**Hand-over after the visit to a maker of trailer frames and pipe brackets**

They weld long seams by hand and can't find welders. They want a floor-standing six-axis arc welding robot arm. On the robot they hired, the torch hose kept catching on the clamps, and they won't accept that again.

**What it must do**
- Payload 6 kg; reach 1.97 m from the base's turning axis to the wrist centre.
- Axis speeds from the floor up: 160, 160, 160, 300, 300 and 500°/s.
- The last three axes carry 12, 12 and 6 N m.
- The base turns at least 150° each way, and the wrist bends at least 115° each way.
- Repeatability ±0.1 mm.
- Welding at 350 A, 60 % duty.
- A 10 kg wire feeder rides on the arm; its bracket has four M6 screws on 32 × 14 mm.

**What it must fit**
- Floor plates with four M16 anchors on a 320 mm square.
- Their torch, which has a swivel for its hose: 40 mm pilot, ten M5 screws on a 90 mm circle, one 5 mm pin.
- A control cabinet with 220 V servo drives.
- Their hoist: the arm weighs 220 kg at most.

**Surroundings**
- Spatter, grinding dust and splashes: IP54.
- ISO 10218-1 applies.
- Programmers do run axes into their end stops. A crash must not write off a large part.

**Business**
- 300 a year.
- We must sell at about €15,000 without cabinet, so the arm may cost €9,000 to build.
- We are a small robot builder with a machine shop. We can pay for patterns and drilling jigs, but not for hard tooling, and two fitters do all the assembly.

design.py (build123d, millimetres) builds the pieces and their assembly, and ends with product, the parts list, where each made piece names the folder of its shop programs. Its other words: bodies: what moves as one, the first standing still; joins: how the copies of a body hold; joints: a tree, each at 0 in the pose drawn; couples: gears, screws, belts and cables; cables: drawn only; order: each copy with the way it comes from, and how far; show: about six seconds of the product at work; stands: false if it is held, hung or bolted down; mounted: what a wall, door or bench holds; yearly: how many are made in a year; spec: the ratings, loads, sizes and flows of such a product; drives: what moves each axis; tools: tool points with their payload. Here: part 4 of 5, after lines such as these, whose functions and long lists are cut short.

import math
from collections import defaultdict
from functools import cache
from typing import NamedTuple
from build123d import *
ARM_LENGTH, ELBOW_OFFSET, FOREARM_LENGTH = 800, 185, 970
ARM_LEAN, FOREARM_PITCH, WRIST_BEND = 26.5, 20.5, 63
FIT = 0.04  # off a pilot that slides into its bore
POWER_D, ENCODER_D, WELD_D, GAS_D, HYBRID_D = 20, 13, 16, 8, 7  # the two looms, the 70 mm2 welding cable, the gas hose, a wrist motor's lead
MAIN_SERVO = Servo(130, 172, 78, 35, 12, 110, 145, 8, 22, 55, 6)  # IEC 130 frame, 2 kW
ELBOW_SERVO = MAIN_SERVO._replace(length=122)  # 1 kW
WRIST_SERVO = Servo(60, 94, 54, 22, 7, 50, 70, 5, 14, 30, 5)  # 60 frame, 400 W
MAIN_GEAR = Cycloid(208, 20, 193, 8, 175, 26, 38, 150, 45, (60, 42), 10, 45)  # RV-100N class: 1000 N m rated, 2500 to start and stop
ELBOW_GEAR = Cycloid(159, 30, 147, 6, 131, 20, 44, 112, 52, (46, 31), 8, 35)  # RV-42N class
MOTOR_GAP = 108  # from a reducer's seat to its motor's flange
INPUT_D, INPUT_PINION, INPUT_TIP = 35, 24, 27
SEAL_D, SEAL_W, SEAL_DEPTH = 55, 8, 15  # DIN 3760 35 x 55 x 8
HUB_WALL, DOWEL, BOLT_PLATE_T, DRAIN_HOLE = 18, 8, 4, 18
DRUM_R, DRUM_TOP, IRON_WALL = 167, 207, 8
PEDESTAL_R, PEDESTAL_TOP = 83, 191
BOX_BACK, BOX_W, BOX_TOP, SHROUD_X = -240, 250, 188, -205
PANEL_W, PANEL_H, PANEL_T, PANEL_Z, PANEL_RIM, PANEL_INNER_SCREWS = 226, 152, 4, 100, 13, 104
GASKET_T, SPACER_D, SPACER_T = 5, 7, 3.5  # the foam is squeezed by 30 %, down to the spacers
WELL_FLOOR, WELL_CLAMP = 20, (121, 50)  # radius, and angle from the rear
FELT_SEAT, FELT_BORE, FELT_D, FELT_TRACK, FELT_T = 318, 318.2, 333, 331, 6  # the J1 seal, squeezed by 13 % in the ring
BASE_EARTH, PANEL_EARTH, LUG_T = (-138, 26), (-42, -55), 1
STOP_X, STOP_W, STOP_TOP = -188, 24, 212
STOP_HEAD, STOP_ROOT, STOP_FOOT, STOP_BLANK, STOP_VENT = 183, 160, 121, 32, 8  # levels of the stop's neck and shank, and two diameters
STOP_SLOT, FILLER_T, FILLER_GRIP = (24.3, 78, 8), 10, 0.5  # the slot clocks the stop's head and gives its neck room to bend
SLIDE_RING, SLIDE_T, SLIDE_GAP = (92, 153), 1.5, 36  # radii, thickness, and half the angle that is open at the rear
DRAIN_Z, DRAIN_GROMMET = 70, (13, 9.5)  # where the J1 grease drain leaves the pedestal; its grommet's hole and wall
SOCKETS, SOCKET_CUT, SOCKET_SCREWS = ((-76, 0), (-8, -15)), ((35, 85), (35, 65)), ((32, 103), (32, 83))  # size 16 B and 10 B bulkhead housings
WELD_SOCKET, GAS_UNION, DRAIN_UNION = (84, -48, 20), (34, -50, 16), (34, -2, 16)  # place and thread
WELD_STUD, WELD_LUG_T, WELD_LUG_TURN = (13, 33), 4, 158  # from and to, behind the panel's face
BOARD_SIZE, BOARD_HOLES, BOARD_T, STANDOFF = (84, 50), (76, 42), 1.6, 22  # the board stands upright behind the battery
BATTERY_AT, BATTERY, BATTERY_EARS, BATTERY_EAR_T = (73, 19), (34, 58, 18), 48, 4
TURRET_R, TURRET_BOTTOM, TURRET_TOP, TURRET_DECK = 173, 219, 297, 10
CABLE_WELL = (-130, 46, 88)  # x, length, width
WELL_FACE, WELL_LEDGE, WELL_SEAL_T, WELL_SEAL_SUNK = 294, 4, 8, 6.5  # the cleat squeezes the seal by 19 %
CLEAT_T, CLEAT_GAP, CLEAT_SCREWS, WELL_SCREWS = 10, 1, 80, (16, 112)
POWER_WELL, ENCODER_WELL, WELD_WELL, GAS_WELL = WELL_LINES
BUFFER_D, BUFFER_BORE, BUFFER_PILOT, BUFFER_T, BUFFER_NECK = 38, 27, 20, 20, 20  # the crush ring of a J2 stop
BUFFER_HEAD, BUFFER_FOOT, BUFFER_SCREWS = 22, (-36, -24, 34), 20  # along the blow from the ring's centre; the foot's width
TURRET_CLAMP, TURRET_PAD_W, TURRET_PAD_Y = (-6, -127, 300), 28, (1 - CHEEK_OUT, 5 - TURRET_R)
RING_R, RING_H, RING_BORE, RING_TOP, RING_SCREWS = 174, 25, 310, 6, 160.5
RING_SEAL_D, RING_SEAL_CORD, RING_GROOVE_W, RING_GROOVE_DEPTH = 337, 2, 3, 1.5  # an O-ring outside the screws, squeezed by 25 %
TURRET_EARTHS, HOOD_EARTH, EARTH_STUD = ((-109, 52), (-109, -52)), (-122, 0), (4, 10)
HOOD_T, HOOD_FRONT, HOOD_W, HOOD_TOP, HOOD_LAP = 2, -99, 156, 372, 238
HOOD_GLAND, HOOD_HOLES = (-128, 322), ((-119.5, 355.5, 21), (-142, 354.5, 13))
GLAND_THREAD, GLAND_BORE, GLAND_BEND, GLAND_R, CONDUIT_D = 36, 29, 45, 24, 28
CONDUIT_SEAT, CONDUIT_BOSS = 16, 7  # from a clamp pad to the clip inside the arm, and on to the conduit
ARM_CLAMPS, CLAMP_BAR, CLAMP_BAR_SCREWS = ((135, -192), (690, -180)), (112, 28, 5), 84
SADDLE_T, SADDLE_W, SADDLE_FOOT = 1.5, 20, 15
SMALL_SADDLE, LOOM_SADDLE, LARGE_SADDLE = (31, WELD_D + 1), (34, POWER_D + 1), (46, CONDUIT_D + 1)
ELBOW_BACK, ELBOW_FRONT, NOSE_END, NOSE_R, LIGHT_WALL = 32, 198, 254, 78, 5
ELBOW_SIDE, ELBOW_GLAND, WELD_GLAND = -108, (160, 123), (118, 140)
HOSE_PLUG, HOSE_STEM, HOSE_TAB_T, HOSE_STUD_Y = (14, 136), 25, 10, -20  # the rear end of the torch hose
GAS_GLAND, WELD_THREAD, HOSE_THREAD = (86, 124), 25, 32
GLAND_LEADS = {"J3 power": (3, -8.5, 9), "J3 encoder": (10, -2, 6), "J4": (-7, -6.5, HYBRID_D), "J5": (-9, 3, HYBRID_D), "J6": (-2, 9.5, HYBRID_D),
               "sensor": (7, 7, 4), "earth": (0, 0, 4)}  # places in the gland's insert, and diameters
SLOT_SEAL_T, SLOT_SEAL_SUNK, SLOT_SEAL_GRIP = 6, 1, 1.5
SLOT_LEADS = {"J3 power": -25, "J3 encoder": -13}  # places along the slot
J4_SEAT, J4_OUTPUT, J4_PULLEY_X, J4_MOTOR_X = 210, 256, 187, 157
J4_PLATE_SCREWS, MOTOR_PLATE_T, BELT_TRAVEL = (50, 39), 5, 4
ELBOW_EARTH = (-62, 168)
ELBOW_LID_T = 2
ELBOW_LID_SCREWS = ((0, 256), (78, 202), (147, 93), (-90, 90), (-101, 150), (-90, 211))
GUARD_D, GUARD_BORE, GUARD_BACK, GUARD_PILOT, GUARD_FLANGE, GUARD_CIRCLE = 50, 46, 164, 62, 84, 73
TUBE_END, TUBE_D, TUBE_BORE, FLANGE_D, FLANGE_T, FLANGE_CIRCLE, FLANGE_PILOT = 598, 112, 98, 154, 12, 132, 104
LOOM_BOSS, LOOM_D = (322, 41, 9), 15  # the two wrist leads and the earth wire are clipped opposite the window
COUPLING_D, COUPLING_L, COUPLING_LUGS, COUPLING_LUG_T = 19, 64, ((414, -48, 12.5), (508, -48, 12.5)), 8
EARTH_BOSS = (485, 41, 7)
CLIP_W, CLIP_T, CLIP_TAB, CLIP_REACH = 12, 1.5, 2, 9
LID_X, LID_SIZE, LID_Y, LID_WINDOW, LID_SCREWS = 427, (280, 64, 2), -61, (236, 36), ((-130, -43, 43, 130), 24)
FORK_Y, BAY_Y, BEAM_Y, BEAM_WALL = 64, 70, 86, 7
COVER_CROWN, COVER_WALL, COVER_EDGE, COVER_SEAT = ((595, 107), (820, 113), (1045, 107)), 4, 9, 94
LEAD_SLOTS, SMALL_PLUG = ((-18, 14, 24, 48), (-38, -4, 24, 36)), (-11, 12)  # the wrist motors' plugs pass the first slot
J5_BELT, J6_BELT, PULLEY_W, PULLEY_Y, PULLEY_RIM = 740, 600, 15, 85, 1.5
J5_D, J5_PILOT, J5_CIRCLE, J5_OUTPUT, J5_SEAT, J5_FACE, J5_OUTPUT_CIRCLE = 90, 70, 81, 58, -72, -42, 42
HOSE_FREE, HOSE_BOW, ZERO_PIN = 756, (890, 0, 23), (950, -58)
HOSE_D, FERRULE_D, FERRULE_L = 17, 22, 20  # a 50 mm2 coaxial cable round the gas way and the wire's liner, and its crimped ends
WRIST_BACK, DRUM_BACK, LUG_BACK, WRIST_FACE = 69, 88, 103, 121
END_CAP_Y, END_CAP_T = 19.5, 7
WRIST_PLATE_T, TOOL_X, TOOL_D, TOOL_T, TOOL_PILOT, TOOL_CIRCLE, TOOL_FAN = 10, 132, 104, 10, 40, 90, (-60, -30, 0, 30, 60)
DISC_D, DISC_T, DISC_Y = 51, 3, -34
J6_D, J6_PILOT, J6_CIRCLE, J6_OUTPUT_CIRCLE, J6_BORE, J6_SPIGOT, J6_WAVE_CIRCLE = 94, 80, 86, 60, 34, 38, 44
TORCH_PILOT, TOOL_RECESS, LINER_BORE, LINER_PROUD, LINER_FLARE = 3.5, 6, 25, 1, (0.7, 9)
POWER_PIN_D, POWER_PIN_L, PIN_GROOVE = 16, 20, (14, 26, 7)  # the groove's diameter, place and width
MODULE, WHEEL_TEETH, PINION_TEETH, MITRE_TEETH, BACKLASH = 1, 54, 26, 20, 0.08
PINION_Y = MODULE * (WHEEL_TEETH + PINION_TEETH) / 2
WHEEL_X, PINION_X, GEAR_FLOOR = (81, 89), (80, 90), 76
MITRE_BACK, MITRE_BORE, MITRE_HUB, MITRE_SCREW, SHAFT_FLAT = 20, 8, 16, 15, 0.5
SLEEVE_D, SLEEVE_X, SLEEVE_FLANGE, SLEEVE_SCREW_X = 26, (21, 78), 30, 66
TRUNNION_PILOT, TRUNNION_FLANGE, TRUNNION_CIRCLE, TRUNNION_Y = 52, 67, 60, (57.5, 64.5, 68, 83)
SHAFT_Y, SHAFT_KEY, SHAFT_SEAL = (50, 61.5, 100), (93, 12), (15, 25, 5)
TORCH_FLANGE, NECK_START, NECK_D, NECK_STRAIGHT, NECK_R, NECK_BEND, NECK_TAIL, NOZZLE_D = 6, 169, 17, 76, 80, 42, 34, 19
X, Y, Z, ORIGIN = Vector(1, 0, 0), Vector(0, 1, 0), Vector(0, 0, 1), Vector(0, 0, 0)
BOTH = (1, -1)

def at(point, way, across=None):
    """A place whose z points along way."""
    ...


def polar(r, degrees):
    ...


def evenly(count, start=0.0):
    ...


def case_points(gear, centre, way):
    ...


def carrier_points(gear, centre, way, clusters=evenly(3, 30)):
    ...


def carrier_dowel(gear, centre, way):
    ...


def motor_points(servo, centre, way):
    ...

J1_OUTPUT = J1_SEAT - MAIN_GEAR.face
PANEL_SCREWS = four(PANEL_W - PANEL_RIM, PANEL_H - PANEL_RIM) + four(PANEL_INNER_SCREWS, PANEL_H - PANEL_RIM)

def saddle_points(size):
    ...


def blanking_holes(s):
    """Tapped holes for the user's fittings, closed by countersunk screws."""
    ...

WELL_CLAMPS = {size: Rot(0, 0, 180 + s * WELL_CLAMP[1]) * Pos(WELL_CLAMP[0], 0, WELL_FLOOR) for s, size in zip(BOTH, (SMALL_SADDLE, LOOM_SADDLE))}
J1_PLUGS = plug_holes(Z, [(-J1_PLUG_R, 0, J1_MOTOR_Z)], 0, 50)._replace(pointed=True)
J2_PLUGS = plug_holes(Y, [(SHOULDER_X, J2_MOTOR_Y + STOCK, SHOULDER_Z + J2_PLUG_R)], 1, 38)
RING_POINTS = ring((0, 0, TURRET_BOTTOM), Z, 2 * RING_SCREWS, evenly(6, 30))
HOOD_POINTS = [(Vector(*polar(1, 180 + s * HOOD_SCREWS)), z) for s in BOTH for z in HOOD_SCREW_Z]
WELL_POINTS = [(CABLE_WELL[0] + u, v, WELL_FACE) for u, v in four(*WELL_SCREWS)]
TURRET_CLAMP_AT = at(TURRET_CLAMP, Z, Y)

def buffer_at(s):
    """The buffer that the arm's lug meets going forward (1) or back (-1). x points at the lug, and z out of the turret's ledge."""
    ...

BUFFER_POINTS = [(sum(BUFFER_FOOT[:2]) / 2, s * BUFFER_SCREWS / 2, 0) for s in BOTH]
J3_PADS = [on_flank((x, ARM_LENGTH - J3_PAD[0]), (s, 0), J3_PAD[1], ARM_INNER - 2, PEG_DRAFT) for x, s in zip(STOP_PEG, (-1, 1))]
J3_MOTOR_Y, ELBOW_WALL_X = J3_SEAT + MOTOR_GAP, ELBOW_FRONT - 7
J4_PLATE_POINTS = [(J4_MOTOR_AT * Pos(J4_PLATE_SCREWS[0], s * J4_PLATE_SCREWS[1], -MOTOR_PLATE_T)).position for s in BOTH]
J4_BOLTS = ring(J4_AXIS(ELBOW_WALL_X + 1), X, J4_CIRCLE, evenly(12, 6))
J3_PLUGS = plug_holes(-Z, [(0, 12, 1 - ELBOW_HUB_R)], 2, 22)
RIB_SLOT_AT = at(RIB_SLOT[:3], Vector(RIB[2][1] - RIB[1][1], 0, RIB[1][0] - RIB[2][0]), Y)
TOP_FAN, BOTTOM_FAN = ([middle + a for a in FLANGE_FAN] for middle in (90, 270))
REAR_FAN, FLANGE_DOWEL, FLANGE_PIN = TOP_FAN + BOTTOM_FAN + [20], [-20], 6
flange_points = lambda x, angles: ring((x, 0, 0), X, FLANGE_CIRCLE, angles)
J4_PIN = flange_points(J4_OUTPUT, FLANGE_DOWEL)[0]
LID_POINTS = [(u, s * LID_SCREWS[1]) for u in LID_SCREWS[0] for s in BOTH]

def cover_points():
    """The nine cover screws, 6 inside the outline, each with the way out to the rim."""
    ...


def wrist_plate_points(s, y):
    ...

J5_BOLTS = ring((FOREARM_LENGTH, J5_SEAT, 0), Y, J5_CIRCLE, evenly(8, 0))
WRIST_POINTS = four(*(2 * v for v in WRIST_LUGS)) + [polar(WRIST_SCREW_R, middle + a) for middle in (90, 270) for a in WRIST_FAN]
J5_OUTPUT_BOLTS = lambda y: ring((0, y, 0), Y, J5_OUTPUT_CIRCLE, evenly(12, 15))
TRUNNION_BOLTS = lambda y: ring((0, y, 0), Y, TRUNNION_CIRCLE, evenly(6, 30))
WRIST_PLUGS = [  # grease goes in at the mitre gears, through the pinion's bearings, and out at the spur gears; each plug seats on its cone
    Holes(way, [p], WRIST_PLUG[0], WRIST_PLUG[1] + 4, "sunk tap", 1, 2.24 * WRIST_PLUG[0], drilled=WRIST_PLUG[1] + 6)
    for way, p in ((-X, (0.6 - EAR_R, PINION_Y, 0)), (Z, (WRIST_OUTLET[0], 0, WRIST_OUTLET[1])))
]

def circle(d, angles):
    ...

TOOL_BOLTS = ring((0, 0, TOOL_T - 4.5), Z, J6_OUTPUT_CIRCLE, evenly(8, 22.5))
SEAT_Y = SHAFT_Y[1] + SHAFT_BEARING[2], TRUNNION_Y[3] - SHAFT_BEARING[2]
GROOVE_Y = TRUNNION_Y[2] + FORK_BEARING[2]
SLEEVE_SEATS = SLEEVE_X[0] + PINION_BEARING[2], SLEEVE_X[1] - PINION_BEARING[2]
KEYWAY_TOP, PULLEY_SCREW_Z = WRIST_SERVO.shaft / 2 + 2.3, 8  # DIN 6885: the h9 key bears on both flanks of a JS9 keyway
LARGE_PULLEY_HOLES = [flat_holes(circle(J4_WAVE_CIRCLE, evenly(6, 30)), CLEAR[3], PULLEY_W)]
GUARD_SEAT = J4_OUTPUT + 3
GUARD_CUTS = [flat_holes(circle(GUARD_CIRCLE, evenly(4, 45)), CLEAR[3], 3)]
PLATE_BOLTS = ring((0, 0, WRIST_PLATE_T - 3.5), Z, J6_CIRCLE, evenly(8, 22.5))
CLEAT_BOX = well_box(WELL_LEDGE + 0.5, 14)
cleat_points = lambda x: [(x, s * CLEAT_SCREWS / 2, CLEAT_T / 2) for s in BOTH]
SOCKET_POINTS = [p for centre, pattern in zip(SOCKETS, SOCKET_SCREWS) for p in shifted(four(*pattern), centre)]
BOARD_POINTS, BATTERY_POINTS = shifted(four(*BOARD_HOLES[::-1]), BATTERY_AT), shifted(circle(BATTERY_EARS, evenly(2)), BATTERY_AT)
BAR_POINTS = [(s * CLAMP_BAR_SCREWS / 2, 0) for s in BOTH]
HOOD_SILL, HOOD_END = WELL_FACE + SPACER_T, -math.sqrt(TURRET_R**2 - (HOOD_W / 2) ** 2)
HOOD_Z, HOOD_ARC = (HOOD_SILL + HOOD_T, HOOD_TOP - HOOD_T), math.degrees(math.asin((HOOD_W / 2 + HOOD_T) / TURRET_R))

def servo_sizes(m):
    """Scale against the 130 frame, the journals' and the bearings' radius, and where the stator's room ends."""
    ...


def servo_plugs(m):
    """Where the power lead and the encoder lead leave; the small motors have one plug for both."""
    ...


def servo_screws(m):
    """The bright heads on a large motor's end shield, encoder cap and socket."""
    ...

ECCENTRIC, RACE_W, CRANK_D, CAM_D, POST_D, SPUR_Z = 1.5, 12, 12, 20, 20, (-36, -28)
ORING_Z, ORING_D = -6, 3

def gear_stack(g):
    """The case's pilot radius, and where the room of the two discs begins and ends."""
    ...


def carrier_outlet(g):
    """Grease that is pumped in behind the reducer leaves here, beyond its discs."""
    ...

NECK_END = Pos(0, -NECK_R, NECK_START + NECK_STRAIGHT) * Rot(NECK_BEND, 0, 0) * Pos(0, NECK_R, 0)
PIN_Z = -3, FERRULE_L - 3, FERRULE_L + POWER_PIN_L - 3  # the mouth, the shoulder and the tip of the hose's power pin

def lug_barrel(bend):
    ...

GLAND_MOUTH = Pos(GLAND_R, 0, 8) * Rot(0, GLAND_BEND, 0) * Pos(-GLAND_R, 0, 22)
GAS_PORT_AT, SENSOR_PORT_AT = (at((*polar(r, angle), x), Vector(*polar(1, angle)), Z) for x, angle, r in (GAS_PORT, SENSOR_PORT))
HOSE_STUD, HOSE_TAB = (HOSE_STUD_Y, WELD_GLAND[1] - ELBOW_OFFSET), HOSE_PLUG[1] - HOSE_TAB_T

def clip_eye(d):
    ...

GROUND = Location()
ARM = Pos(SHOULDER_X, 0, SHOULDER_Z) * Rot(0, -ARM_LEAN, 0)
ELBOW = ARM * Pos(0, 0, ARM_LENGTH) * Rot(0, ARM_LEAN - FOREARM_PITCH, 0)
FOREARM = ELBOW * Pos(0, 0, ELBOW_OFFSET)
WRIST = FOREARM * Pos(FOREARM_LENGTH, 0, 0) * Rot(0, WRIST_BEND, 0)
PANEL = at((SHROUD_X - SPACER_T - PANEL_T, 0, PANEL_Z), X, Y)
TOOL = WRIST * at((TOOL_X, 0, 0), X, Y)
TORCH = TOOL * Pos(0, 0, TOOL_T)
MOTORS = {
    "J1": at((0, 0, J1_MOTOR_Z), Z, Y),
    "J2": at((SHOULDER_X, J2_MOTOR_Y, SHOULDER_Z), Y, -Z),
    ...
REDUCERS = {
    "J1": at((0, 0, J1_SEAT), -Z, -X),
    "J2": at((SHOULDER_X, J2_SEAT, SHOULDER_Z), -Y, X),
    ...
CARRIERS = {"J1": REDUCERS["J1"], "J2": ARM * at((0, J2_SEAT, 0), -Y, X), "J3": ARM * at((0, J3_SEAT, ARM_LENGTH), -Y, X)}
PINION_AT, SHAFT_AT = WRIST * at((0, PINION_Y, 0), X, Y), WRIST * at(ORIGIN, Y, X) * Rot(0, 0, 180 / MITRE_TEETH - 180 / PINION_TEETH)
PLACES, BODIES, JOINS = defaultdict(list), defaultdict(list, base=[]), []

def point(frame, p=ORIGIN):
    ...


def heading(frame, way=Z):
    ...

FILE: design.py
def copies(piece, body, *places):
    first = len(PLACES[piece]) + 1
    PLACES[piece] += places
    BODIES[body] += (names := [f"{piece}-{first + k}" for k in range(len(places))])
    return names


def put(names, frame, way, travel):
    return {"put": names, "from": heading(frame, way), "travel": travel}


def fit(piece, body, frame, way=Z, travel=60, join=None):
    """One copy, brought in along an axis of its own."""
    names = copies(piece, body, frame)
    if join:
        JOINS.append([names[0], *join])
    return put(names, frame, way, travel)


def screws(piece, body, frame, way, points, lift=0.0, travel=70):
    return put(copies(piece, body, *(frame * at(Vector(p) + way * lift, way) for p in points)), frame, way, travel)


def sidelong(piece, body, frame, way, points, side):
    """Screws that are brought in from the side, and then along their axis."""
    step = screws(piece, body, frame, way, points)
    return {"put": step["put"], "path": [heading(frame, way * 30), heading(frame, side * 90)]}


def group(name, members, frame, way, travel):
    return [{"group": name, "steps": members}, put([f"@{name}"], frame, way, travel)]


def servo(joint, kind, m, body):
    place = MOTORS[joint]
    fixed = [name for part in ("case", "stator", "brake", "encoder") for name in copies(f"{kind} motor {part}", body, place)]
    if m.frame > 100:
        fixed += copies(f"{kind} motor screw", body, *(place * spot for spot in servo_screws(m)))
        for part, p in zip(("power plug", "signal plug"), servo_plugs(m)):
            fixed += copies(f"{kind} motor {part}", body, place * at(p, X))
    bearings = copies(f"{kind} motor bearing", body, *(place * Pos(0, 0, z) for z in (2, servo_sizes(m)[3])))
    return {"put": fixed + bearings + copies(f"{kind} motor rotor", f"{joint} rotor", place)}


def cycloid_drive(joint, kind, g, body, output, housing):
    """Oil seal, reducer and its screws, on the casting that carries the motor too."""
    seat, place, (_, low, high) = REDUCERS[joint], CARRIERS[joint], gear_stack(g)
    unit = copies(f"{kind} reducer case", body, seat) + copies(f"{kind} reducer carrier", output, place)
    unit += copies(f"{kind} reducer bearing", output, *(place * Pos(0, 0, z + 0.05) for z in (-g.sunk, high)))
    unit += copies(f"{kind} reducer disc", output, place * Pos(ECCENTRIC, 0, low + 0.25), place * Pos(-ECCENTRIC, 0, (low + high) / 2 + 0.25))
    unit += copies(f"{kind} reducer crank", output, *(place * Pos(p) for p in circle(2 * g.crank, evenly(3, 90))))
    o_ring = {"put": copies(f"{kind} O-ring", body, place * Pos(0, 0, ORING_Z)), "in_place": "opened"}  # stretched over the pilot
    return [
        fit("Input seal", body, MOTORS[joint] * at((0, 0, SEAL_W - SEAL_DEPTH), -Z), -Z, 70, (housing, "press")),
        *group(f"{joint} reducer", [{"put": unit}, o_ring], place, Z, 90),
        screws(f"Screw M{g.screw}x{5 * ((g.flange + 2 * g.screw) // 5)}", body, seat, Z, case_points(g, (0, 0, g.flange), Z)),
    ]


def main_motor(joint, kind, m, body):
    place = MOTORS[joint]
    tip = place * at((0, 0, INPUT_TIP - MOTOR_GAP), -Z)
    unit = [servo(joint, kind, m, body), fit(f"{kind} input gear", f"{joint} rotor", place, -Z)]
    unit += [fit("Sealing washer", f"{joint} rotor", tip), screws("Screw M6x40", f"{joint} rotor", tip, Z, [(0, 0, 1)])]
    return [*group(f"{joint} motor", unit, place, Z, 300), screws("Screw M8x25", body, place, Z, motor_points(m, (0, 0, m.flange), Z), travel=220)]


def diamond_pin(joint, g, body, casting):
    """Pressed into the bare casting, by a ram whose nest sets its lands square to the radius."""
    return fit("Diamond pin 8", body, CARRIERS[joint] * at(carrier_dowel(g, (0, 0, g.face), Z)[0], -Z, Y), Z, 20, (casting, "press"))


def carrier_bolts(joint, g, body, length, under=0):
    return screws(f"Screw M{g.bolt}x{length}", body, CARRIERS[joint], Z, carrier_points(g, (0, 0, g.face + HUB_WALL), Z), under, 220)


def arm_hub(joint, g, piece, length):
    """The lower arm on a carrier: three steel plates, their bolts, and the plug of the grease outlet."""
    plates = [fit(piece, "lower arm", CARRIERS[joint] * Pos(0, 0, g.face + HUB_WALL) * Rot(0, 0, a), Z, 80) for a in evenly(3, 30)]
    return [*plates, carrier_bolts(joint, g, "lower arm", length, BOLT_PLATE_T), plugs(carrier_outlet(g), "lower arm", CARRIERS[joint], 100)]


def conduit_clip(z, y):
    """It goes in from the nearer bolt pocket; its screw lies under the clamp bar."""
    clip = copies("Conduit clip", "lower arm", ARM * at((0, y + CONDUIT_SEAT, z), Y, Z))
    return [{"put": clip, "path": [heading(ARM, Z * math.copysign(76, z - ARM_LENGTH / 2)), heading(ARM, Y * -80)]},
            screws("Screw M6x14", "lower arm", ARM, -Y, [(0, y + 7, z)])]


def lead_coupling(clip, place):
    """The coupling of a wrist motor's lead, in its clip behind the tube's lid."""
    pair = copies("Lead coupling", "forearm", place), copies("Coupling clip", "forearm", clip)
    JOINS.append([pair[0][0], pair[1][0], "clamp"])
    return [*group(pair[0][0].lower(), [{"put": pair[0]}, put(pair[1], place, -Z, 45)], clip, -Z, 50),
            screws("Screw M5x10", "forearm", clip, -Z, [ORIGIN])]


def keyed_pulley(body, place, way):
    return [fit("Small pulley", body, place, way, 30),
            screws("Set screw M4x8", body, place, -X, [(-WRIST_SERVO.shaft / 2 + 0.01, 0, PULLEY_SCREW_Z)], 8, 12)]


def wrist_motor(joint, piece, body, plate_way):
    """Motor, slotted plate and pulley, put together on the bench. The pulley's rim lies on the side that they come from."""
    place, m = MOTORS[joint], WRIST_SERVO
    unit = [servo(joint, "Wrist", m, body), fit(piece, body, place * Pos(0, 0, -MOTOR_PLATE_T), -Z),
            screws("Screw M5x12", body, place, Z, motor_points(m, (0, 0, m.flange), Z), travel=130)]
    pulley_at = place * at((0, 0, PULLEY_W * (plate_way == Z) - m.reach), -plate_way, X)
    return group(f"{joint} motor", unit + keyed_pulley(f"{joint} rotor", pulley_at, plate_way), place, plate_way, 170)


def belt_at(joint, other):
    place = MOTORS[joint] * Pos(0, 0, PULLEY_W / 2 - WRIST_SERVO.reach)
    along = other.position - place.position
    return at(place.position, heading(place), along - heading(place) * along.dot(heading(place)))


def wrist_belt(joint, other):
    """Hooked over the motor's pulley and slipped onto the other while the motor is slack; "wound" is the nearest word"""
    return {"put": copies(f"{joint} belt", "forearm", belt_at(joint, other)), "in_place": "wound"}


def wave_unit(joint, body, output, turn=0):
    place = REDUCERS[joint]
    parts = (("ring", body, place), ("rollers", body, place), ("output", output, place * Rot(0, 0, turn)), ("generator", f"{joint} input", place))
    return [name for part, on, spot in parts for name in copies(f"{joint} reducer {part}", on, spot)]


def bearing(kind, outer, inner, place, way, travel, shaft):
    names = copies(f"{kind} outer ring", outer, place) + copies(f"{kind} inner ring", inner, place)
    JOINS.append([names[1], shaft, "press"])
    return put(names, place, way, travel)


def gland(piece, thread, body, place, wall):
    return [fit(piece, body, place, Z, 20), fit(f"Locknut M{thread}", body, place * Pos(0, 0, -wall - 5), -Z, 14)]


def elbow_gland(piece, thread, place):
    """Its locknut comes in through the mouth of the rear frame."""
    outside, nut = gland(piece, thread, "elbow", place, LIGHT_WALL)
    return [outside, {"put": nut["put"], "path": [heading(ELBOW, Y * 80), heading(ELBOW, Z * 40), heading(ELBOW, X * -220)]}]


def saddle_on(piece, size, body, place, length, travel=60):
    return [fit(piece, body, place, Z, travel), screws(f"Screw M5x{length}", body, place, Z, saddle_points(size), SADDLE_T, travel)]


def mitre_gear(body, place, shim):
    return [fit(shim, body, place * Pos(0, 0, MITRE_BACK), -Z, 20), fit("Mitre key", body, place, X, 8), fit("Mitre gear", body, place, -Z, 20),
            screws("Set screw M4x4", body, place, Y, [(0, MITRE_BORE / 2 - SHAFT_FLAT, MITRE_SCREW)], 4, 10)]


def earth_lug(lug, body, length, travel):
    place = EARTH_LUGS[lug]
    return [fit("Earth lug", body, place, Z, travel), screws(f"Screw M4x{length}", body, place, Z, [(0, 0, LUG_T)], travel=travel)]


def weld_terminal(lug, body, place, stud):
    """A lug on an M10 stud, with its washer, nut and cap."""
    on_lug = place * Pos(0, 0, WELD_LUG_T)
    return [fit(lug, body, place, Z, 30), fit("Washer M10", body, on_lug, Z, 30), fit("Nut M10", body, on_lug * Pos(0, 0, 2), Z, 30),
            fit("Terminal cap", body, on_lug, Z, 30, (stud, "press"))]


def j2_stop(s):
    place = buffer_at(s)
    buffer = fit("Stop buffer", "turret", place, Z, 30)
    return [buffer, screws("Button screw M6x30", "turret", place, Z, BUFFER_POINTS, BUFFER_T),
            fit("Stop pad", "turret", place * at((BUFFER_HEAD, 0, BUFFER_T / 2), X, Y), Z, 20, (buffer["put"][0], "glue"))]


def plugs(holes, body, frame, travel=20, piece="Grease plug"):
    return screws(piece, body, frame, holes.way, holes.at, travel=travel)


INSIDE_PANEL = PANEL * Pos(0, 0, PANEL_T)
J5_PULLEY, J6_PULLEY = REDUCERS["J5"] * at((0, 0, -J5_SEAT - PULLEY_Y), -Z, X), SHAFT_AT * Pos(0, 0, PULLEY_Y)
LARGE_PULLEY_AT = FOREARM * at((J4_PULLEY_X, 0, 0), -X, Y)
WHEEL_AT, LID_AT = WRIST * at((WHEEL_X[0], 0, 0), X, Y), FOREARM * at((LID_X, LID_Y, 0), -Y, X)
GUARD_AT, WRIST_PLATE_AT = FOREARM * at((GUARD_SEAT, 0, 0), X, Y), REDUCERS["J6"]
ELBOW_LID_AT, TRUNNION_AT = ELBOW * at((ELBOW_BACK - ELBOW_LID_T, 0, 0), X, Y), WRIST * at(ORIGIN, Y, X)
HOOD_GLANDS = {s: at((HOOD_GLAND[0], s * HOOD_W / 2, HOOD_GLAND[1]), Y * s, X) for s in BOTH}
SLOT_SEAL_AT = RIB_SLOT_AT * Pos(0, 0, -SLOT_SEAL_SUNK - SLOT_SEAL_T)
LOOM_CLIP_AT = FOREARM * at(LOOM_BOSS, -Y, X)
COUPLING_CLIPS = [FOREARM * at((x, y - CLIP_TAB, z), Y, -X) for x, y, z in COUPLING_LUGS]
COUPLINGS = [clip * at((0, *clip_eye(COUPLING_D)), -X) for clip in COUPLING_CLIPS]
WELD_LUG_AT = PANEL * Pos(*WELD_SOCKET[:2], WELD_STUD[0]) * Rot(0, 0, WELD_LUG_TURN)
WELL_SEAL_AT, CLEAT_AT = Pos(0, 0, WELL_FACE - WELL_SEAL_SUNK), Pos(0, 0, WELL_FACE)
HOSE_PLUG_AT = FOREARM * at(ORIGIN, X, Y)
HOSE_LUG_AT, GAS_FITTING_AT = HOSE_PLUG_AT * at((*HOSE_STUD, HOSE_TAB), -Z, -X), HOSE_PLUG_AT * GAS_PORT_AT
BOARD_AT = PANEL * at((*BATTERY_AT, STANDOFF), Z, -Y)
ELBOW_GLANDS = [ELBOW * at((x, ELBOW_SIDE, z), -Y, X) for x, z in (ELBOW_GLAND, WELD_GLAND, GAS_GLAND)]
EARTH_LUGS = {
    "base": at((*BASE_EARTH, WELL_FLOOR), Z, -Y),
    "panel": INSIDE_PANEL * at((*PANEL_EARTH, 0), Z, -X),
    **{lug: at((x, y, WELL_FACE + CLEAT_T), Z, Y * -y) for lug, (x, y) in zip(("turret", "strap"), TURRET_EARTHS)},
    "hood": at((*HOOD_EARTH, HOOD_Z[1]), -Z, Y),
    "elbow": ELBOW * at((ELBOW_WALL_X, *ELBOW_EARTH), -X, -Z),
    "forearm": FOREARM * at(EARTH_BOSS, -Y, -X),
}
TURNED_PINION = PINION_AT * Rot(0, 0, 180 / PINION_TEETH)

ORDER = [
    {"put": copies("Base", "base", GROUND)},
    diamond_pin("J1", MAIN_GEAR, "base", "Base-1"),
    fit("Stop block", "base", Pos(STOP_X, 0, STOP_FOOT), Z, 80, ("Base-1", "glue")),  # with retaining compound
    *(fit("Slot filler", "base", at((STOP_X, 0, BOX_TOP - FILLER_T), Z, X * s), Z, 40, ("Base-1", "glue")) for s in BOTH),
    *(fit("Stop pad", "base", at((STOP_X, s * STOP_W / 2, (BOX_TOP + STOP_TOP) / 2), Y * s, X), Z, 20, ("Stop block-1", "glue")) for s in BOTH),
    *(screws("Blanking screw", "base", GROUND, Y * s, blanking_holes(s).at, travel=20) for s in BOTH),
    fit("Drain grommet", "base", at((-PEDESTAL_R - 1, 0, DRAIN_Z), X), -Z, 16, ("Base-1", "snap")),
    fit("Slide ring", "base", Pos(0, 0, WELL_FLOOR), Z, 220),
    *(step for piece, (size, place) in zip(("Small saddle", "Loom saddle"), WELL_CLAMPS.items())
      for step in saddle_on(piece, size, "base", place * Pos(0, 0, SLIDE_T), 10, 220)),
    *earth_lug("base", "base", 8, 220),
    fit("Felt ring", "base", Pos(0, 0, DRUM_TOP - FELT_T), Z, 30, ("Base-1", "glue")),
    *group("turret", [
        {"put": copies("Turret", "turret", GROUND)},
        *cycloid_drive("J1", "Main", MAIN_GEAR, "turret", "base", "Turret-1"),
        fit("Ring seal", "turret", Pos(0, 0, TURRET_BOTTOM - RING_GROOVE_DEPTH / 2), -Z),
        fit("Ring", "turret", Pos(0, 0, TURRET_BOTTOM), -Z),
        screws("Screw M4x12", "turret", GROUND, -Z, RING_POINTS, RING_TOP),
    ], GROUND, Z, 80),
    carrier_bolts("J1", MAIN_GEAR, "base", 35),
    fit("Drain fitting", "base", CARRIERS["J1"] * Pos(0, 0, MAIN_GEAR.face), Z, 220),
    plugs(J1_PLUGS, "turret", GROUND),
    *(step for s in BOTH for step in j2_stop(s)),
    fit("Well seal", "turret", WELL_SEAL_AT),
    fit("Well seal", "turret", WELL_SEAL_AT * Pos(2 * CABLE_WELL[0], 0, WELL_SEAL_T) * Rot(0, 180, 0), -Z),
    fit("Well cleat", "turret", CLEAT_AT),
    fit("Cleat cap", "turret", CLEAT_AT),
    screws("Screw M4x40", "turret", CLEAT_AT, -X, cleat_points(CLEAT_BOX[0])),
    screws("Screw M5x20", "turret", GROUND, Z, WELL_POINTS, CLEAT_T),
    *(step for lug in ("turret", "strap") for step in earth_lug(lug, "turret", 18, 60)),
    *main_motor("J1", "Main", MAIN_SERVO, "turret"),
    *cycloid_drive("J2", "Main", MAIN_GEAR, "turret", "lower arm", "Turret-1"),
    plugs(J2_PLUGS, "turret", GROUND),
    *main_motor("J2", "Main", MAIN_SERVO, "turret"),
    *saddle_on("Large saddle", LARGE_SADDLE, "turret", TURRET_CLAMP_AT, 8),
    *group("lower arm", [
        {"put": copies("Lower arm", "lower arm", ARM)},
        *(diamond_pin(joint, g, "lower arm", "Lower arm-1") for joint, g in (("J2", MAIN_GEAR), ("J3", ELBOW_GEAR))),
    ], ARM, -Y, 60),
    *arm_hub("J2", MAIN_GEAR, "Shoulder bolt plate", 40),
    *(fit("Stop pad", "lower arm", ARM * place, Z, 20, ("Lower arm-1", "glue")) for place in J3_PADS),
    *group("elbow", [
        {"put": copies("Elbow housing", "elbow", ELBOW)},
        *cycloid_drive("J3", "Elbow", ELBOW_GEAR, "elbow", "lower arm", "Elbow housing-1"),
        plugs(J3_PLUGS, "elbow", ELBOW),
        *main_motor("J3", "Elbow", ELBOW_SERVO, "elbow"),
        *elbow_gland("Conduit gland", GLAND_THREAD, ELBOW_GLANDS[0]),
        *elbow_gland("Cable gland", WELD_THREAD, ELBOW_GLANDS[1]),
        *elbow_gland("Gas gland", GAS_UNION[2], ELBOW_GLANDS[2]),
        fit("Slot seal", "elbow", ELBOW * SLOT_SEAL_AT, Z, 20, ("Elbow housing-1", "press")),
        *earth_lug("elbow", "elbow", 8, 200),
        put(wave_unit("J4", "elbow", "forearm"), FOREARM, X, 100),
        screws("Screw M5x25", "elbow", ELBOW, -X, J4_BOLTS, travel=200),
        fit("Large pulley", "J4 input", LARGE_PULLEY_AT, Z, 180),
        screws("Screw M3x20", "J4 input", LARGE_PULLEY_AT, Z, LARGE_PULLEY_HOLES[0].at, travel=180),
        fit("J4 belt", "elbow", belt_at("J4", LARGE_PULLEY_AT), Z, 180),
        *wrist_motor("J4", "Elbow motor plate", "elbow", Z),
        screws("Screw M5x16", "elbow", ELBOW, -X, J4_PLATE_POINTS, MOTOR_PLATE_T, 160),
        fit("Guard tube", "forearm", GUARD_AT, Z, 120),
        screws("Screw M3x8", "forearm", GUARD_AT, Z, GUARD_CUTS[0].at),
    ], ELBOW, Y, 60),
    *arm_hub("J3", ELBOW_GEAR, "Elbow bolt plate", 35),
    *(step for z, y in ARM_CLAMPS for step in conduit_clip(z, y)),
    fit("Diamond pin 6", "forearm", FOREARM * at(J4_PIN, X, J4_PIN - X * J4_OUTPUT), Z, 20, ("J4 reducer output-1", "press")),
    fit("Forearm tube", "forearm", FOREARM, X),
    *(sidelong("Screw M5x20", "forearm", FOREARM, X, flange_points(J4_OUTPUT + FLANGE_T, fan), side)
      for fan, side in ((TOP_FAN, Z), (BOTTOM_FAN, -Z), (REAR_FAN[-1:], Y))),
    fit("Loom clip", "forearm", LOOM_CLIP_AT, Z, 120),
    screws("Screw M5x8", "forearm", LOOM_CLIP_AT, Z, [(0, 0)], CLIP_TAB, 120),
    *earth_lug("forearm", "forearm", 8, 120),
    fit("Dowel 5x12", "forearm", FOREARM * at(flange_points(TUBE_END - 6, FLANGE_DOWEL)[0], X), Z, 20, ("Forearm tube-1", "press")),
    *group("wrist", [
        {"put": copies("Wrist frame", "forearm", FOREARM)},
        fit("Hose guard", "forearm", FOREARM * at((TUBE_END, 0, 0), X, Z), Z, 460, ("Wrist frame-1", "snap")),
        fit("Wrist housing", "wrist", WRIST, X, 120),
        put(wave_unit("J5", "forearm", "wrist", WRIST_BEND), FOREARM, -Y, 60),
        screws("Screw M4x16", "forearm", FOREARM, -Y, J5_BOLTS, 8),
        fit("Output disc", "wrist", WRIST * at((0, DISC_Y, 0), Y, X), Z, 140),
        screws("Screw M3x16", "wrist", WRIST, Y, J5_OUTPUT_BOLTS(DISC_Y + DISC_T), travel=170),
        fit("End cap", "wrist", WRIST * at((0, END_CAP_Y, 0), Y), Z, 80, ("Wrist housing-1", "press")),
        fit("Centre seal", "wrist", WRIST * at((GEAR_FLOOR - 4, 0, 0), X), Z, 70, ("Wrist housing-1", "press")),
        *group("pinion", [
            {"put": copies("Pinion shaft", "J6 pinion", TURNED_PINION)},
            bearing("6900", "wrist", "J6 pinion", PINION_AT * Pos(0, 0, SLEEVE_SEATS[1]), -Z, 75, "Pinion shaft-1"),
            fit("Bearing sleeve", "wrist", PINION_AT, -Z, 80),
            bearing("6900", "wrist", "J6 pinion", PINION_AT * Pos(0, 0, SLEEVE_X[0]), -Z, 20, "Pinion shaft-1"),
            *mitre_gear("J6 pinion", TURNED_PINION, "Shim 8x14x1"),
        ], WRIST, X, 120),
        screws("Set screw M4x6", "wrist", WRIST, Y, [(SLEEVE_SCREW_X, PINION_Y + (SLEEVE_D - FIT) / 2, 0)], 6, 8),
        *group("trunnion", [
            {"put": copies("Trunnion", "wrist", TRUNNION_AT)},
            fit("Shaft seal", "wrist", TRUNNION_AT * at((0, 0, SEAT_Y[1] - 1), -Z), -Z, 30, ("Trunnion-1", "press")),
            *group("J6 shaft", [
                {"put": copies("J6 shaft", "J6 shaft", SHAFT_AT)},
                bearing("6902", "wrist", "J6 shaft", SHAFT_AT * Pos(0, 0, SEAT_Y[1]), -Z, 40, "J6 shaft-1"),
            ], SHAFT_AT, Z, 50),
            bearing("6902", "wrist", "J6 shaft", SHAFT_AT * Pos(0, 0, SHAFT_Y[1]), -Z, 20, "J6 shaft-1"),
            *mitre_gear("J6 shaft", SHAFT_AT * Pos(0, 0, PINION_Y), "Washer M8"),
        ], WRIST, Y, 60),
        screws("Screw M3x10", "wrist", WRIST, Y, TRUNNION_BOLTS(TRUNNION_Y[1])),
        bearing("6909", "forearm", "wrist", TRUNNION_AT * Pos(0, 0, TRUNNION_Y[2]), Z, 50, "Trunnion-1"),
        {"put": copies("Spiral ring", "wrist", TRUNNION_AT * Pos(0, 0, GROOVE_Y)), "in_place": "wound"},
        *group("J6 reducer", [
            {"put": wave_unit("J6", "wrist", "flange")},
            fit("J6 wheel", "J6 input", WHEEL_AT, -Z, 20),
            screws("Screw M3x12", "J6 input", WHEEL_AT, -Z, circle(J6_WAVE_CIRCLE, evenly(6, 30))),
            fit("Wrist plate", "wrist", WRIST_PLATE_AT),
            screws("Screw M3x12", "wrist", WRIST_PLATE_AT, Z, PLATE_BOLTS),
        ], WRIST, X, 70),
        screws("Screw M4x18", "wrist", WRIST_PLATE_AT, Z, WRIST_POINTS, WRIST_PLATE_T),
        *(plugs(holes, "wrist", WRIST, piece="Wrist grease plug") for holes in WRIST_PLUGS),
        fit("Diamond pin 5", "flange", TOOL * Pos(J6_OUTPUT_CIRCLE / 2, 0, 0), Z, 20, ("J6 reducer output-1", "press")),
        fit("Tool flange", "flange", TOOL, Z, 90),
        screws("Screw M4x12", "flange", TOOL, Z, TOOL_BOLTS),
        fit("Dowel 5x10", "flange", TOOL * Pos(TOOL_CIRCLE / 2, 0, TOOL_T - 5), Z, 20, ("Tool flange-1", "press")),
        fit("Shaft key", "J6 shaft", SHAFT_AT, X, 8),
        *keyed_pulley("J5 input", J5_PULLEY, Z),
        *keyed_pulley("J6 shaft", J6_PULLEY, Z),

        *(step for joint, s, other in (("J6", 1, J6_PULLEY), ("J5", -1, J5_PULLEY)) for step in (
            *wrist_motor(joint, "Wrist motor plate", "forearm", -Z),
            screws("Screw M5x12", "forearm", FOREARM, Y * s, wrist_plate_points(s, BAY_Y + MOTOR_PLATE_T)),
            wrist_belt(joint, other),
        )),
    ], FOREARM, X, 60),
    sidelong("Screw M5x25", "forearm", FOREARM, X, flange_points(TUBE_END + FLANGE_T + 2, BOTTOM_FAN), -Z),
    sidelong("Screw M5x20", "forearm", FOREARM, -X, flange_points(TUBE_END - FLANGE_T, TOP_FAN), Z),
    *(step for piece, s in (("Left cover", 1), ("Right cover", -1)) for step in (
        fit(piece, "forearm", FOREARM, Y * s),
        screws("Screw M4x16", "forearm", FOREARM, Y * s, [(x, s * COVER_SEAT, z) for x, z, _ in cover_points()]),
    )),
    *(step for clip, place in zip(COUPLING_CLIPS, COUPLINGS) for step in lead_coupling(clip, place)),
    fit("Tube lid", "forearm", LID_AT),
    screws("Button screw M4x8", "forearm", LID_AT, Z, LID_POINTS, LID_SIZE[2]),
    {"group": "elbow lid", "steps": [
        {"put": copies("Elbow lid", "elbow", ELBOW_LID_AT)},
        fit("Hose connector", "elbow", HOSE_PLUG_AT, Z, 30),
        fit(f"Locknut M{HOSE_THREAD}", "elbow", ELBOW_LID_AT * Pos(0, ELBOW_OFFSET, -5), -Z, 20),
        *weld_terminal("Hose lug", "elbow", HOSE_LUG_AT, "Hose connector-1"),
        fit("Gas fitting", "elbow", GAS_FITTING_AT, Z, 20),
    ]},
    {"put": ["@elbow lid"], "path": [heading(ELBOW, Z * 5), heading(ELBOW, X * -9), heading(ELBOW, Z * 46), heading(ELBOW, X * -200)]},  # over the J3 stop
    screws("Button screw M4x8", "elbow", ELBOW_LID_AT, -Z, ELBOW_LID_SCREWS),
    *(step for z, y in ARM_CLAMPS for place in [ARM * at((0, y, z), -Y, X)] for step in (
        fit("Clamp bar", "lower arm", place),
        screws("Screw M6x14", "lower arm", place, Z, BAR_POINTS, CLAMP_BAR[2]),
        *saddle_on("Small saddle", SMALL_SADDLE, "lower arm", place * Pos(0, 0, CLAMP_BAR[2]), 8),
    )),
    *group("hood", [
        {"put": copies("Hood", "turret", GROUND)},
        fit("Hood top", "turret", Pos(0, 0, HOOD_Z[1]), Z, 20, ("Hood-1", "weld")),
        fit("Hood frame", "turret", Pos(0, 0, HOOD_SILL), -Z, 20, ("Hood-1", "weld")),
        fit("Hood back", "turret", GROUND, -X, 20, ("Hood-1", "weld")),
        fit("Earth stud", "turret", EARTH_LUGS["hood"] * Pos(0, 0, -HOOD_T), -Z, 20, ("Hood top-1", "press")),
        fit("Earth lug", "turret", EARTH_LUGS["hood"], Z, 20),
        fit("Nut M4", "turret", EARTH_LUGS["hood"] * Pos(0, 0, LUG_T), Z, 20),
        fit("Hood gasket", "turret", Pos(0, 0, HOOD_SILL - GASKET_T), -Z, 20, ("Hood frame-1", "glue")),
        *(step for s in BOTH for step in gland("Angled gland", GLAND_THREAD, "turret", HOOD_GLANDS[s], HOOD_T)),
        *(fit(piece, "turret", at((x, -HOOD_W / 2, z), Y), -Z, 12, ("Hood-1", "snap"))
          for piece, (x, z, _) in zip(("Cable grommet", "Hose grommet"), HOOD_HOLES)),
    ], GROUND, Z, 150),
    *(screws("Button screw M4x8", "turret", GROUND, way, [way * (TURRET_R + HOOD_T) + Z * z]) for way, z in HOOD_POINTS),
    *group("panel", [
        {"put": copies("Connector panel", "base", PANEL)},
        fit("Panel gasket", "base", INSIDE_PANEL, Z, 20, ("Connector panel-1", "glue")),
        screws("Spacer", "base", INSIDE_PANEL, Z, PANEL_SCREWS, travel=20),
        *earth_lug("panel", "base", 5, 30),
        *(fit("Standoff", "base", PANEL * Pos(p), -Z, 20, ("Connector panel-1", "press")) for p in BOARD_POINTS),
        *(fit(piece, "base", PANEL * at((*p, 0), -Z, X)) for piece, p in zip(("Power socket", "Encoder socket"), SOCKETS)),
        screws("Screw M4x8", "base", PANEL, -Z, SOCKET_POINTS, 4),
        *(step for piece, (u, v, d) in (("Welding socket", WELD_SOCKET), ("Gas union", GAS_UNION), ("Drain union", DRAIN_UNION))
          for step in gland(piece, d, "base", PANEL * at((u, v, 0), -Z, -X), PANEL_T)),
        *weld_terminal("Welding lug", "base", WELD_LUG_AT, "Welding socket-1"),
        fit("Battery", "base", PANEL * at((*BATTERY_AT, 0), -Z, X)),
        screws("Screw M4x8", "base", PANEL, -Z, BATTERY_POINTS, BATTERY_EAR_T),
        fit("Battery board", "base", BOARD_AT),
        screws("Screw M3x8", "base", PANEL, Z, BOARD_POINTS, STANDOFF + BOARD_T),
    ], PANEL, -Z, 90),
    screws("Button screw M4x16", "base", PANEL, -Z, PANEL_SCREWS),
    fit("Hose liner", "flange", TOOL, Z, 90),
    put([*(name for piece in ("Torch mount", "Torch boot", "Neck clamp", "Neck insulator", "Swan neck") for name in copies(piece, "flange", TORCH)),
         *copies("Torch swivel", "hose end", TORCH),
         *(name for piece in ("Tip holder", "Gas nozzle", "Contact tip")
           for name in copies(piece, "flange", TORCH * NECK_END * Pos(0, 0, NECK_TAIL)))], TORCH, Z, 40),
    *(sidelong("Screw M5x16", "flange", TORCH * Pos(0, 0, TORCH_FLANGE), Z, circle(TOOL_CIRCLE, [90 * s + a for a in TOOL_FAN]), Y * s)
      for s in BOTH),
    fit("Power pin", "hose end", TORCH, -Z, 115),
    screws("Set screw M6x8", "hose end", TORCH, Y, [(0, PIN_GROOVE[0] / 2, PIN_GROOVE[1])], 8, 40),
]
JOINS += [["Hood back-1", piece, "weld"] for piece in ("Hood top-1", "Hood frame-1")]


# ---------------------------------------------------------------- Cables


def cable(d, finish, *runs):
    """runs: (body, frame, points). A point may give its direction as three more numbers."""
    stops = [(body, point(frame, p[:3]), heading(frame, Vector(p[3:])) if p[3:] else None) for body, frame, points in runs for p in points]
    legs = [(b[1] - a[1]).normalized() for a, b in zip(stops, stops[1:])]
    ways = [(way or before + after).normalized() for (_, _, way), before, after in zip(stops, legs[:1] + legs, legs + legs[-1:])]
    return {"d": d, "finish": finish, "through": [[body, p, way] for (body, p, _), way in zip(stops, ways)]}


def on_turret(*points):
    return "turret", GROUND, points


def on_elbow(*points):
    return "elbow", ELBOW, points


def rolling_loop(r, side, start, well):
    """From the panel through a saddle, round the pedestal and back up to the cleat; the bend rolls half as far as J1 turns"""
    on, lying = lambda angle, z: (*polar(r, 180 - side * angle), z), WELL_FLOOR + SLIDE_T + well[2] / 2 + 0.5
    clamped = (*on(WELL_CLAMP[1], lying), *polar(1, 180 - side * (WELL_CLAMP[1] + 90)), 0)
    lower = [on(angle, lying + rise) for angle, rise in ((76, 0.5), (102, 1), (128, 3), (153, 28), (164, 80))]
    upper = [on(angle, z) for angle, z in ((153, 160), (128, 180), (100, 182), (72, 184), (48, 194))]
    upper.append(((well[0] - r) / 2, well[1] + side * 21, 226))
    return ("base", GROUND, [*start, clamped, *lower]), on_turret(*upper, (*well[:2], 278, 0, 0, 1), above(well))


def from_panel(u, v, depth):
    return PANEL_X + depth, u, PANEL_Z + v, 1, 0, 0


def above(well):
    return *well[:2], WELL_FACE + CLEAT_T, 0, 0, 1


def plug(joint, m, k, body):
    """The end of a lead in a motor's power plug (0) or encoder plug (1)."""
    return body, MOTORS[joint], [(*servo_plugs(m)[k], -1, 0, 0)]


def hood_branch(d, well, s, arch, place):
    """Sleeved cores, from a loom's end in an arch to their place in one of the hood's glands, and on to its mouth."""
    u, v = place[0], -s * place[1]
    return cable(d, BLACK_CABLE, on_turret((*above(well)[:3], (arch[0] - well[0]) / 30, s * 0.4, 1), arch),
                 ("turret", HOOD_GLANDS[s], [(u, v, -14), (u, v, 8, 0.1, 0, 1)]), ("turret", HOOD_GLANDS[s] * GLAND_MOUTH, [(u, v, 0, 0, 0, 1)]))


def j3_lead(lead, *points):
    """From the conduit through the rib, and out through its seal."""
    out = [(0, SLOT_LEADS[lead], z, 0, 0, 1) for z in (0, 16)]
    return cable(GLAND_LEADS[lead][2], BLACK_CABLE, from_conduit(lead), on_elbow(*points), ("elbow", ELBOW * SLOT_SEAL_AT, out))


def from_conduit(lead):
    return through_gland(0, 10, *GLAND_LEADS[lead][:2])


def through_j4(lead, angle, bow, in_clip):
    """From the conduit along the torch hose, at an angle round it, to the clip in the forearm."""
    (y, z), (u, v) = polar((FERRULE_D + GUARD_BORE) / 4, angle), clip_eye(LOOM_D)
    return (from_conduit(lead), on_elbow(*bow, (GUARD_BACK, y, ELBOW_OFFSET + z, 1, 0, 0)), ("forearm", FOREARM, [(J4_OUTPUT + 6, y, z, 1, 0, 0)]),
            ("forearm", LOOM_CLIP_AT, [(x, u + in_clip[0], v + in_clip[1], 1, 0, 0) for x in (-CLIP_W / 2, CLIP_W / 2)]))


def at_coupling(k, end):
    return "forearm", COUPLINGS[k], [(0, 0, end * COUPLING_L / 2, 0, 0, 1)]


def in_forearm(*points):
    return "forearm", FOREARM, points


def through_gland(k, length, u=0, v=0):
    """Into the elbow by one of its three glands."""
    return "elbow", ELBOW_GLANDS[k], [(u, v, z, 0, 0, -1) for z in (length, -13)]


def in_the_arm():
    return [(0, y + CONDUIT_SEAT + CONDUIT_BOSS + CONDUIT_D / 2, z + dz, 0, 0, 1) for z, y in ARM_CLAMPS for dz in (-10, 10)]


def up_the_arm(x):
    return [(x, y - CLAMP_BAR[2] - SMALL_SADDLE[1] / 2, z + dz, 0, 0, 1) for z, y in ARM_CLAMPS for dz in (-12, 12)]


def earth_wire(lug, *runs):
    return cable(4, "green plastic", *runs, (runs[-1][0], EARTH_LUGS[lug], [(15, 0, 2.6, -1, 0, 0)]))


def gland_mouth(s):
    mouth = HOOD_GLANDS[s] * GLAND_MOUTH
    return (*mouth.position, *heading(mouth))


BLACK_CABLE, ORANGE, TURQUOISE = "black rubber", "#f26522 plastic", "#45e0d8 plastic"
PANEL_X, SIDE = PANEL.position.X, -HOOD_W / 2
DECK_SPLIT, J3_SPLIT = (36, 136, 316), (106, 122, -58)
DECK_WRAP, WRAP_D = ((-62, 137, 319, 1, 0.06, -0.05), (14, 136, 316, 1, 0, 0)), 38
GAS_COUPLING, GAS_SLEEVE = ((-52, -150, 352), (-34, -156, 339)), (-5, -252, -102)
WELD_END = [(*point(WELD_LUG_AT * lug_barrel(45), Z * z), *heading(WELD_LUG_AT * lug_barrel(45))) for z in (20, 28)]
SERVICE_LOOPS = {  # they let the panel come 50 off its seat, clear of the shroud
    "power": [(-139, -72, 113), (-110, -50, 115), (-95, -20, 104), (-98, 53, 44)],
    "encoder": [(-138, -25, 68), (-115, -17, 49), (-104, 6, 33), (-105, 72, 29)],
    "welding": [(-147, 3, 90), (-138, -26, 89), (-126, -55, 68), (-95, -75, 36)],
    "gas": [(-139, 32, 46), (-125, -5, 26), (-156, -60, 28), (-146, -84, 30)],
    "drain": [(-141, 60, 93), (-126, 70, 141), (-133, 35, 164), (-135, -1, 134)],
}
SENSOR_WAY = (160, -68, 129), (145, -41, 120), (120, -19, 116), (93, -2, 129)
IN_SADDLE = lambda d, dy: (TURRET_CLAMP[0], TURRET_CLAMP[1] + dy, TURRET_CLAMP[2] + d / 2 + 0.5, 1, 0, 0)
# Under each saddle the lines are wrapped in rubber tape, which the saddle squeezes; the tape is not drawn
CABLES = [
    # Power loom and encoder loom, each with a branch to both glands of the hood
    cable(POWER_D, BLACK_CABLE, *rolling_loop(114, 1, [from_panel(*SOCKETS[0], 16), *SERVICE_LOOPS["power"]], POWER_WELL)),
    cable(ENCODER_D, BLACK_CABLE, *rolling_loop(131, 1, [from_panel(*SOCKETS[1], 16), *SERVICE_LOOPS["encoder"]], ENCODER_WELL)),
    *(hood_branch(10, POWER_WELL, 1, (POWER_WELL[0] + u, 34, 328), (u, 5)) for u in (-5, 5)),
    hood_branch(8, ENCODER_WELL, 1, (-129, 47, 319), (0, -4)),
    hood_branch(9, POWER_WELL, -1, (-148, -22, 330), (-6, 5)),
    hood_branch(9, POWER_WELL, -1, (-112, -22, 326), (7, 0)),
    hood_branch(8, ENCODER_WELL, -1, (-149, -8, 318), (-6, -5)),
    # Grease outlet of J1: down the pedestal and out to the panel
    cable(GAS_D, "white plastic", ("base", GROUND, [from_panel(*DRAIN_UNION[:2], 13), *SERVICE_LOOPS["drain"],
          *((x, 0, DRAIN_Z, 1, 0, 0) for x in (-PEDESTAL_R - 5, 15 - PEDESTAL_R)), (0, 0, 145, 0, 0, 1), (0, 0, J1_OUTPUT - 4, 0, 0, 1)])),
    # Sleeve of J1 and J2 on the deck, the wrap that seals its end, and its four leads
    cable(CONDUIT_D, BLACK_CABLE, on_turret(gland_mouth(1), DECK_WRAP[0])),
    cable(WRAP_D, BLACK_CABLE, on_turret(*DECK_WRAP)),
    cable(CONDUIT_D, BLACK_CABLE, on_turret(DECK_WRAP[1], (*DECK_SPLIT, 1, 0, 0))),
    cable(11, ORANGE, on_turret((*DECK_SPLIT, 1, 0, 0.5), (60, 142, 372), (44, 152, 432), (12, 138, 474)), plug("J1", MAIN_SERVO, 0, "turret")),
    cable(6, BLACK_CABLE, on_turret((*DECK_SPLIT, 1, -0.2, 0.9), (44, 122, 372), (0, 116, 450), (-16, 100, 512)),
          plug("J1", MAIN_SERVO, 1, "turret")),
    cable(11, ORANGE, on_turret((*DECK_SPLIT, 1, 0.3, -0.1), (90, 166, 300), (142, 178, 285), (180, 178, 308)), plug("J2", MAIN_SERVO, 0, "turret")),
    cable(6, BLACK_CABLE, on_turret((*DECK_SPLIT, 1, 0.3, 0), (95, 178, 320), (152, 218, 340)), plug("J2", MAIN_SERVO, 1, "turret")),
    # Conduit of J3 to J6: round the shoulder, through the lower arm and over to the elbow; it is drawn without its corrugations
    cable(CONDUIT_D, "black plastic",
          on_turret(gland_mouth(-1), IN_SADDLE(CONDUIT_D, -8), (78, -172, 304), (158, -218, 276)),
          ("lower arm", ARM, [(-22, -236, -134), (28, -222, -62), (16, -174, 20), *in_the_arm(), (2, -172, 788)]),
          on_elbow((30, -222, 72), (108, -218, 116), (ELBOW_GLAND[0], ELBOW_SIDE - 30, ELBOW_GLAND[1], 0, 1, 0),
                   (ELBOW_GLAND[0], ELBOW_SIDE - 10, ELBOW_GLAND[1], 0, 1, 0))),
    # J3: out through the rib's slot, in a sleeve, to both plugs
    j3_lead("J3 power", (158, -50, 112), (134, -10, 86), (102, 3, 48), (98, 6, 12)),
    j3_lead("J3 encoder", (166, -48, 116), (144, -8, 86), (114, 4, 52), (109, 6, 20)),
    cable(20, BLACK_CABLE, ("elbow", ELBOW * SLOT_SEAL_AT, [(0, sum(SLOT_LEADS.values()) / 2, 16, 0, 0, 1)]),
          on_elbow((132, 32, -50), (116, 82, -59), (*J3_SPLIT, 0, 1, 0))),
    cable(9, BLACK_CABLE, on_elbow((*J3_SPLIT, 0, 1, 0), (116, 156, -60), (142, 172, -42), (144, 165, -12), (120, 157, 0)),
          plug("J3", ELBOW_SERVO, 0, "elbow")),
    cable(6, BLACK_CABLE, on_elbow((*J3_SPLIT, 0, 1, 0), (102, 162, -52), (88, 196, -28)), plug("J3", ELBOW_SERVO, 1, "elbow")),
    # J4; and the leads of J5 and J6, which twist side by side round the torch hose and end in their couplings
    cable(HYBRID_D, BLACK_CABLE, from_conduit("J4"), on_elbow((136, -51, 108), (106, -4, 104), (94, 40, 127)), plug("J4", WRIST_SERVO, 0, "elbow")),
    cable(HYBRID_D, BLACK_CABLE, *through_j4("J5", 290, [(132, -58, 122), (102, -21, 121), (99, 6, 147), (124, 12, 169)], (0, 3.7)),
          in_forearm((355, -5, -20, 0, -1, 0)), at_coupling(0, -1)),
    cable(HYBRID_D, BLACK_CABLE, *through_j4("J6", 320, [(140, -57, 126), (101, -7, 116), (100, 18, 144), (128, 19, 170)], (0, -3.7)),
          in_forearm((390, 8, -28), (444, -26, -17)), at_coupling(1, -1)),
    # The flying leads of the J5 and J6 motors
    cable(HYBRID_D, BLACK_CABLE, at_coupling(0, 1), in_forearm((482, -26, 8), (545, -8, 32), (TUBE_END - 4, -3, 41, 1, 0, 0)),
          plug("J5", WRIST_SERVO, 0, "forearm")),
    cable(HYBRID_D, BLACK_CABLE, at_coupling(1, 1),
          in_forearm((567, -33, 11, 1, 0.4, 1.3), (TUBE_END - 3, -28, 29, 1, 0, 0.1), (619, -33, 28), (638, -42, 19),
                     (666, -47, 12, 1, 0, 0), (742, -47, 12, 1, 0, 0), (772, -44, 26)),
          ("forearm", MOTORS["J6"], [(WRIST_SERVO.frame / 2 + 4, SMALL_PLUG[0], WRIST_SERVO.length - 22, 0, 0, -1)])),
    # Welding cable: through the base, then in the saddles outside the lower arm, to the hose connector
    cable(WELD_D, BLACK_CABLE, *rolling_loop(116, -1, [*WELD_END, *SERVICE_LOOPS["welding"]], WELD_WELL),
          on_turret((HOOD_HOLES[0][0], SIDE + 2, HOOD_HOLES[0][1], 0, -1, 0), (-100, -110, 352), (-56, -116, 328), IN_SADDLE(WELD_D, 14.5),
                    (80, -140, 304), (152, -196, 300)),
          ("lower arm", ARM, [(-24, -232, -106), (14, -240, -52), (8, -218, 40), *up_the_arm(5), (-18, -200, 760)]),
          on_elbow((-12, -212, 34), (24, -216, 104), (86, -192, 138)), through_gland(1, 22),
          ("elbow", HOSE_LUG_AT * lug_barrel(0), [(0, 0, 20, 0, 0, -1)])),
    # Gas hose: beside the welding cable all the way; round the shoulder it is a thicker hose, from a brass coupling
    cable(GAS_D, BLACK_CABLE, *rolling_loop(131, -1, [from_panel(*GAS_UNION[:2], 13), *SERVICE_LOOPS["gas"]], GAS_WELL),
          on_turret((HOOD_HOLES[1][0], SIDE + 2, HOOD_HOLES[1][1], 0, -1, 0), (-126, -118, 358), (-88, -142, 362), (*GAS_COUPLING[0], 3, -1, -2.3))),
    cable(14, "brass", on_turret(*GAS_COUPLING)),
    cable(13, TURQUOISE, on_turret((*GAS_COUPLING[1], 3, -1, -2.3), (4, -180, 308), (56, -212, 272), (126, -244, 254)),
          ("lower arm", ARM, [(-62, -260, -146), GAS_SLEEVE])),
    cable(8, BLACK_CABLE, ("lower arm", ARM, [(*GAS_SLEEVE, 0.6, 0.1, 0.8), (8, -251, -44), (0, -226, 44), *up_the_arm(-7.5), (-24, -191, 758)]),
          on_elbow((-14, -199, 36), (16, -200, 96), (64, -178, 122)), through_gland(2, 18),
          ("elbow", GAS_FITTING_AT, [(0, 0, z, 0, 0, -1) for z in (16, 4)])),
    # Torch hose on the J4 and J6 axes, and the lead of the shock sensor, which runs on inside it.
    # From the tunnel to its pin it lies free in fork and liner, 5 longer than a straight wrist needs, and bows away from the torch.
    # As an elastic rod it bends to R110 as drawn, and to R53, over three diameters, with J5 at 130 degrees.
    cable(HOSE_D, BLACK_CABLE, on_elbow((HOSE_PLUG[1], 0, ELBOW_OFFSET, 1, 0, 0), (J4_OUTPUT, 0, ELBOW_OFFSET, 1, 0, 0)),
          ("forearm", FOREARM, [(TUBE_END, 0, 0, 1, 0, 0), (HOSE_FREE, 0, 0, 1, 0, 0), (*HOSE_BOW, 1, 0, 0)]),
          ("wrist", WRIST, [(WRIST_BACK, 0, (LINER_BORE - HOSE_D) / 2, 1, 0, 0)]),
          ("hose end", TORCH, [(0, 0, z, 0, 0, 1) for z in (PIN_Z[0], PIN_Z[1] - 2)])),
    cable(4, BLACK_CABLE, from_conduit("sensor"), on_elbow(*SENSOR_WAY), ("elbow", HOSE_PLUG_AT * SENSOR_PORT_AT, [(0, 0, 0, 0, 0, -1)])),
    # Earth: from the power socket to the base and the panel, and from the looms' earth core to each link that carries a motor.
    # The hood's strap is slack, so the hood can be raised to reach its screw
    earth_wire("base", ("base", PANEL, [(SOCKETS[0][0] + 8, -26, 16, 0, 0, 1), (-84, -44, 46), (-70, -60, 76), (-24, -70, 74)])),
    earth_wire("panel", ("base", PANEL, [(SOCKETS[0][0] - 8, -26, 16, 0, 0, 1), (-84, -36, 34), (-80, -52, 32), (-70, -55, 14)])),
    earth_wire("turret", on_turret((*above(POWER_WELL)[:3], 1, 0, 1), (-113, 16, 310))),
    earth_wire("hood", ("turret", EARTH_LUGS["strap"], [(15, 0, 2.6, 1, 0, 0)]),
               on_turret((-106, -20, 312), (-106, 6, 338), (-110, 40, 345), (-120, 40, 364))),
    earth_wire("elbow", from_conduit("earth"), on_elbow((165, -76, 126), (184, -63, 137))),
    earth_wire("forearm", *through_j4("earth", 347, [(132, -60, 116), (112, -4, 114), (105, 23, 141), (129, 24, 174)], (5, 0))),
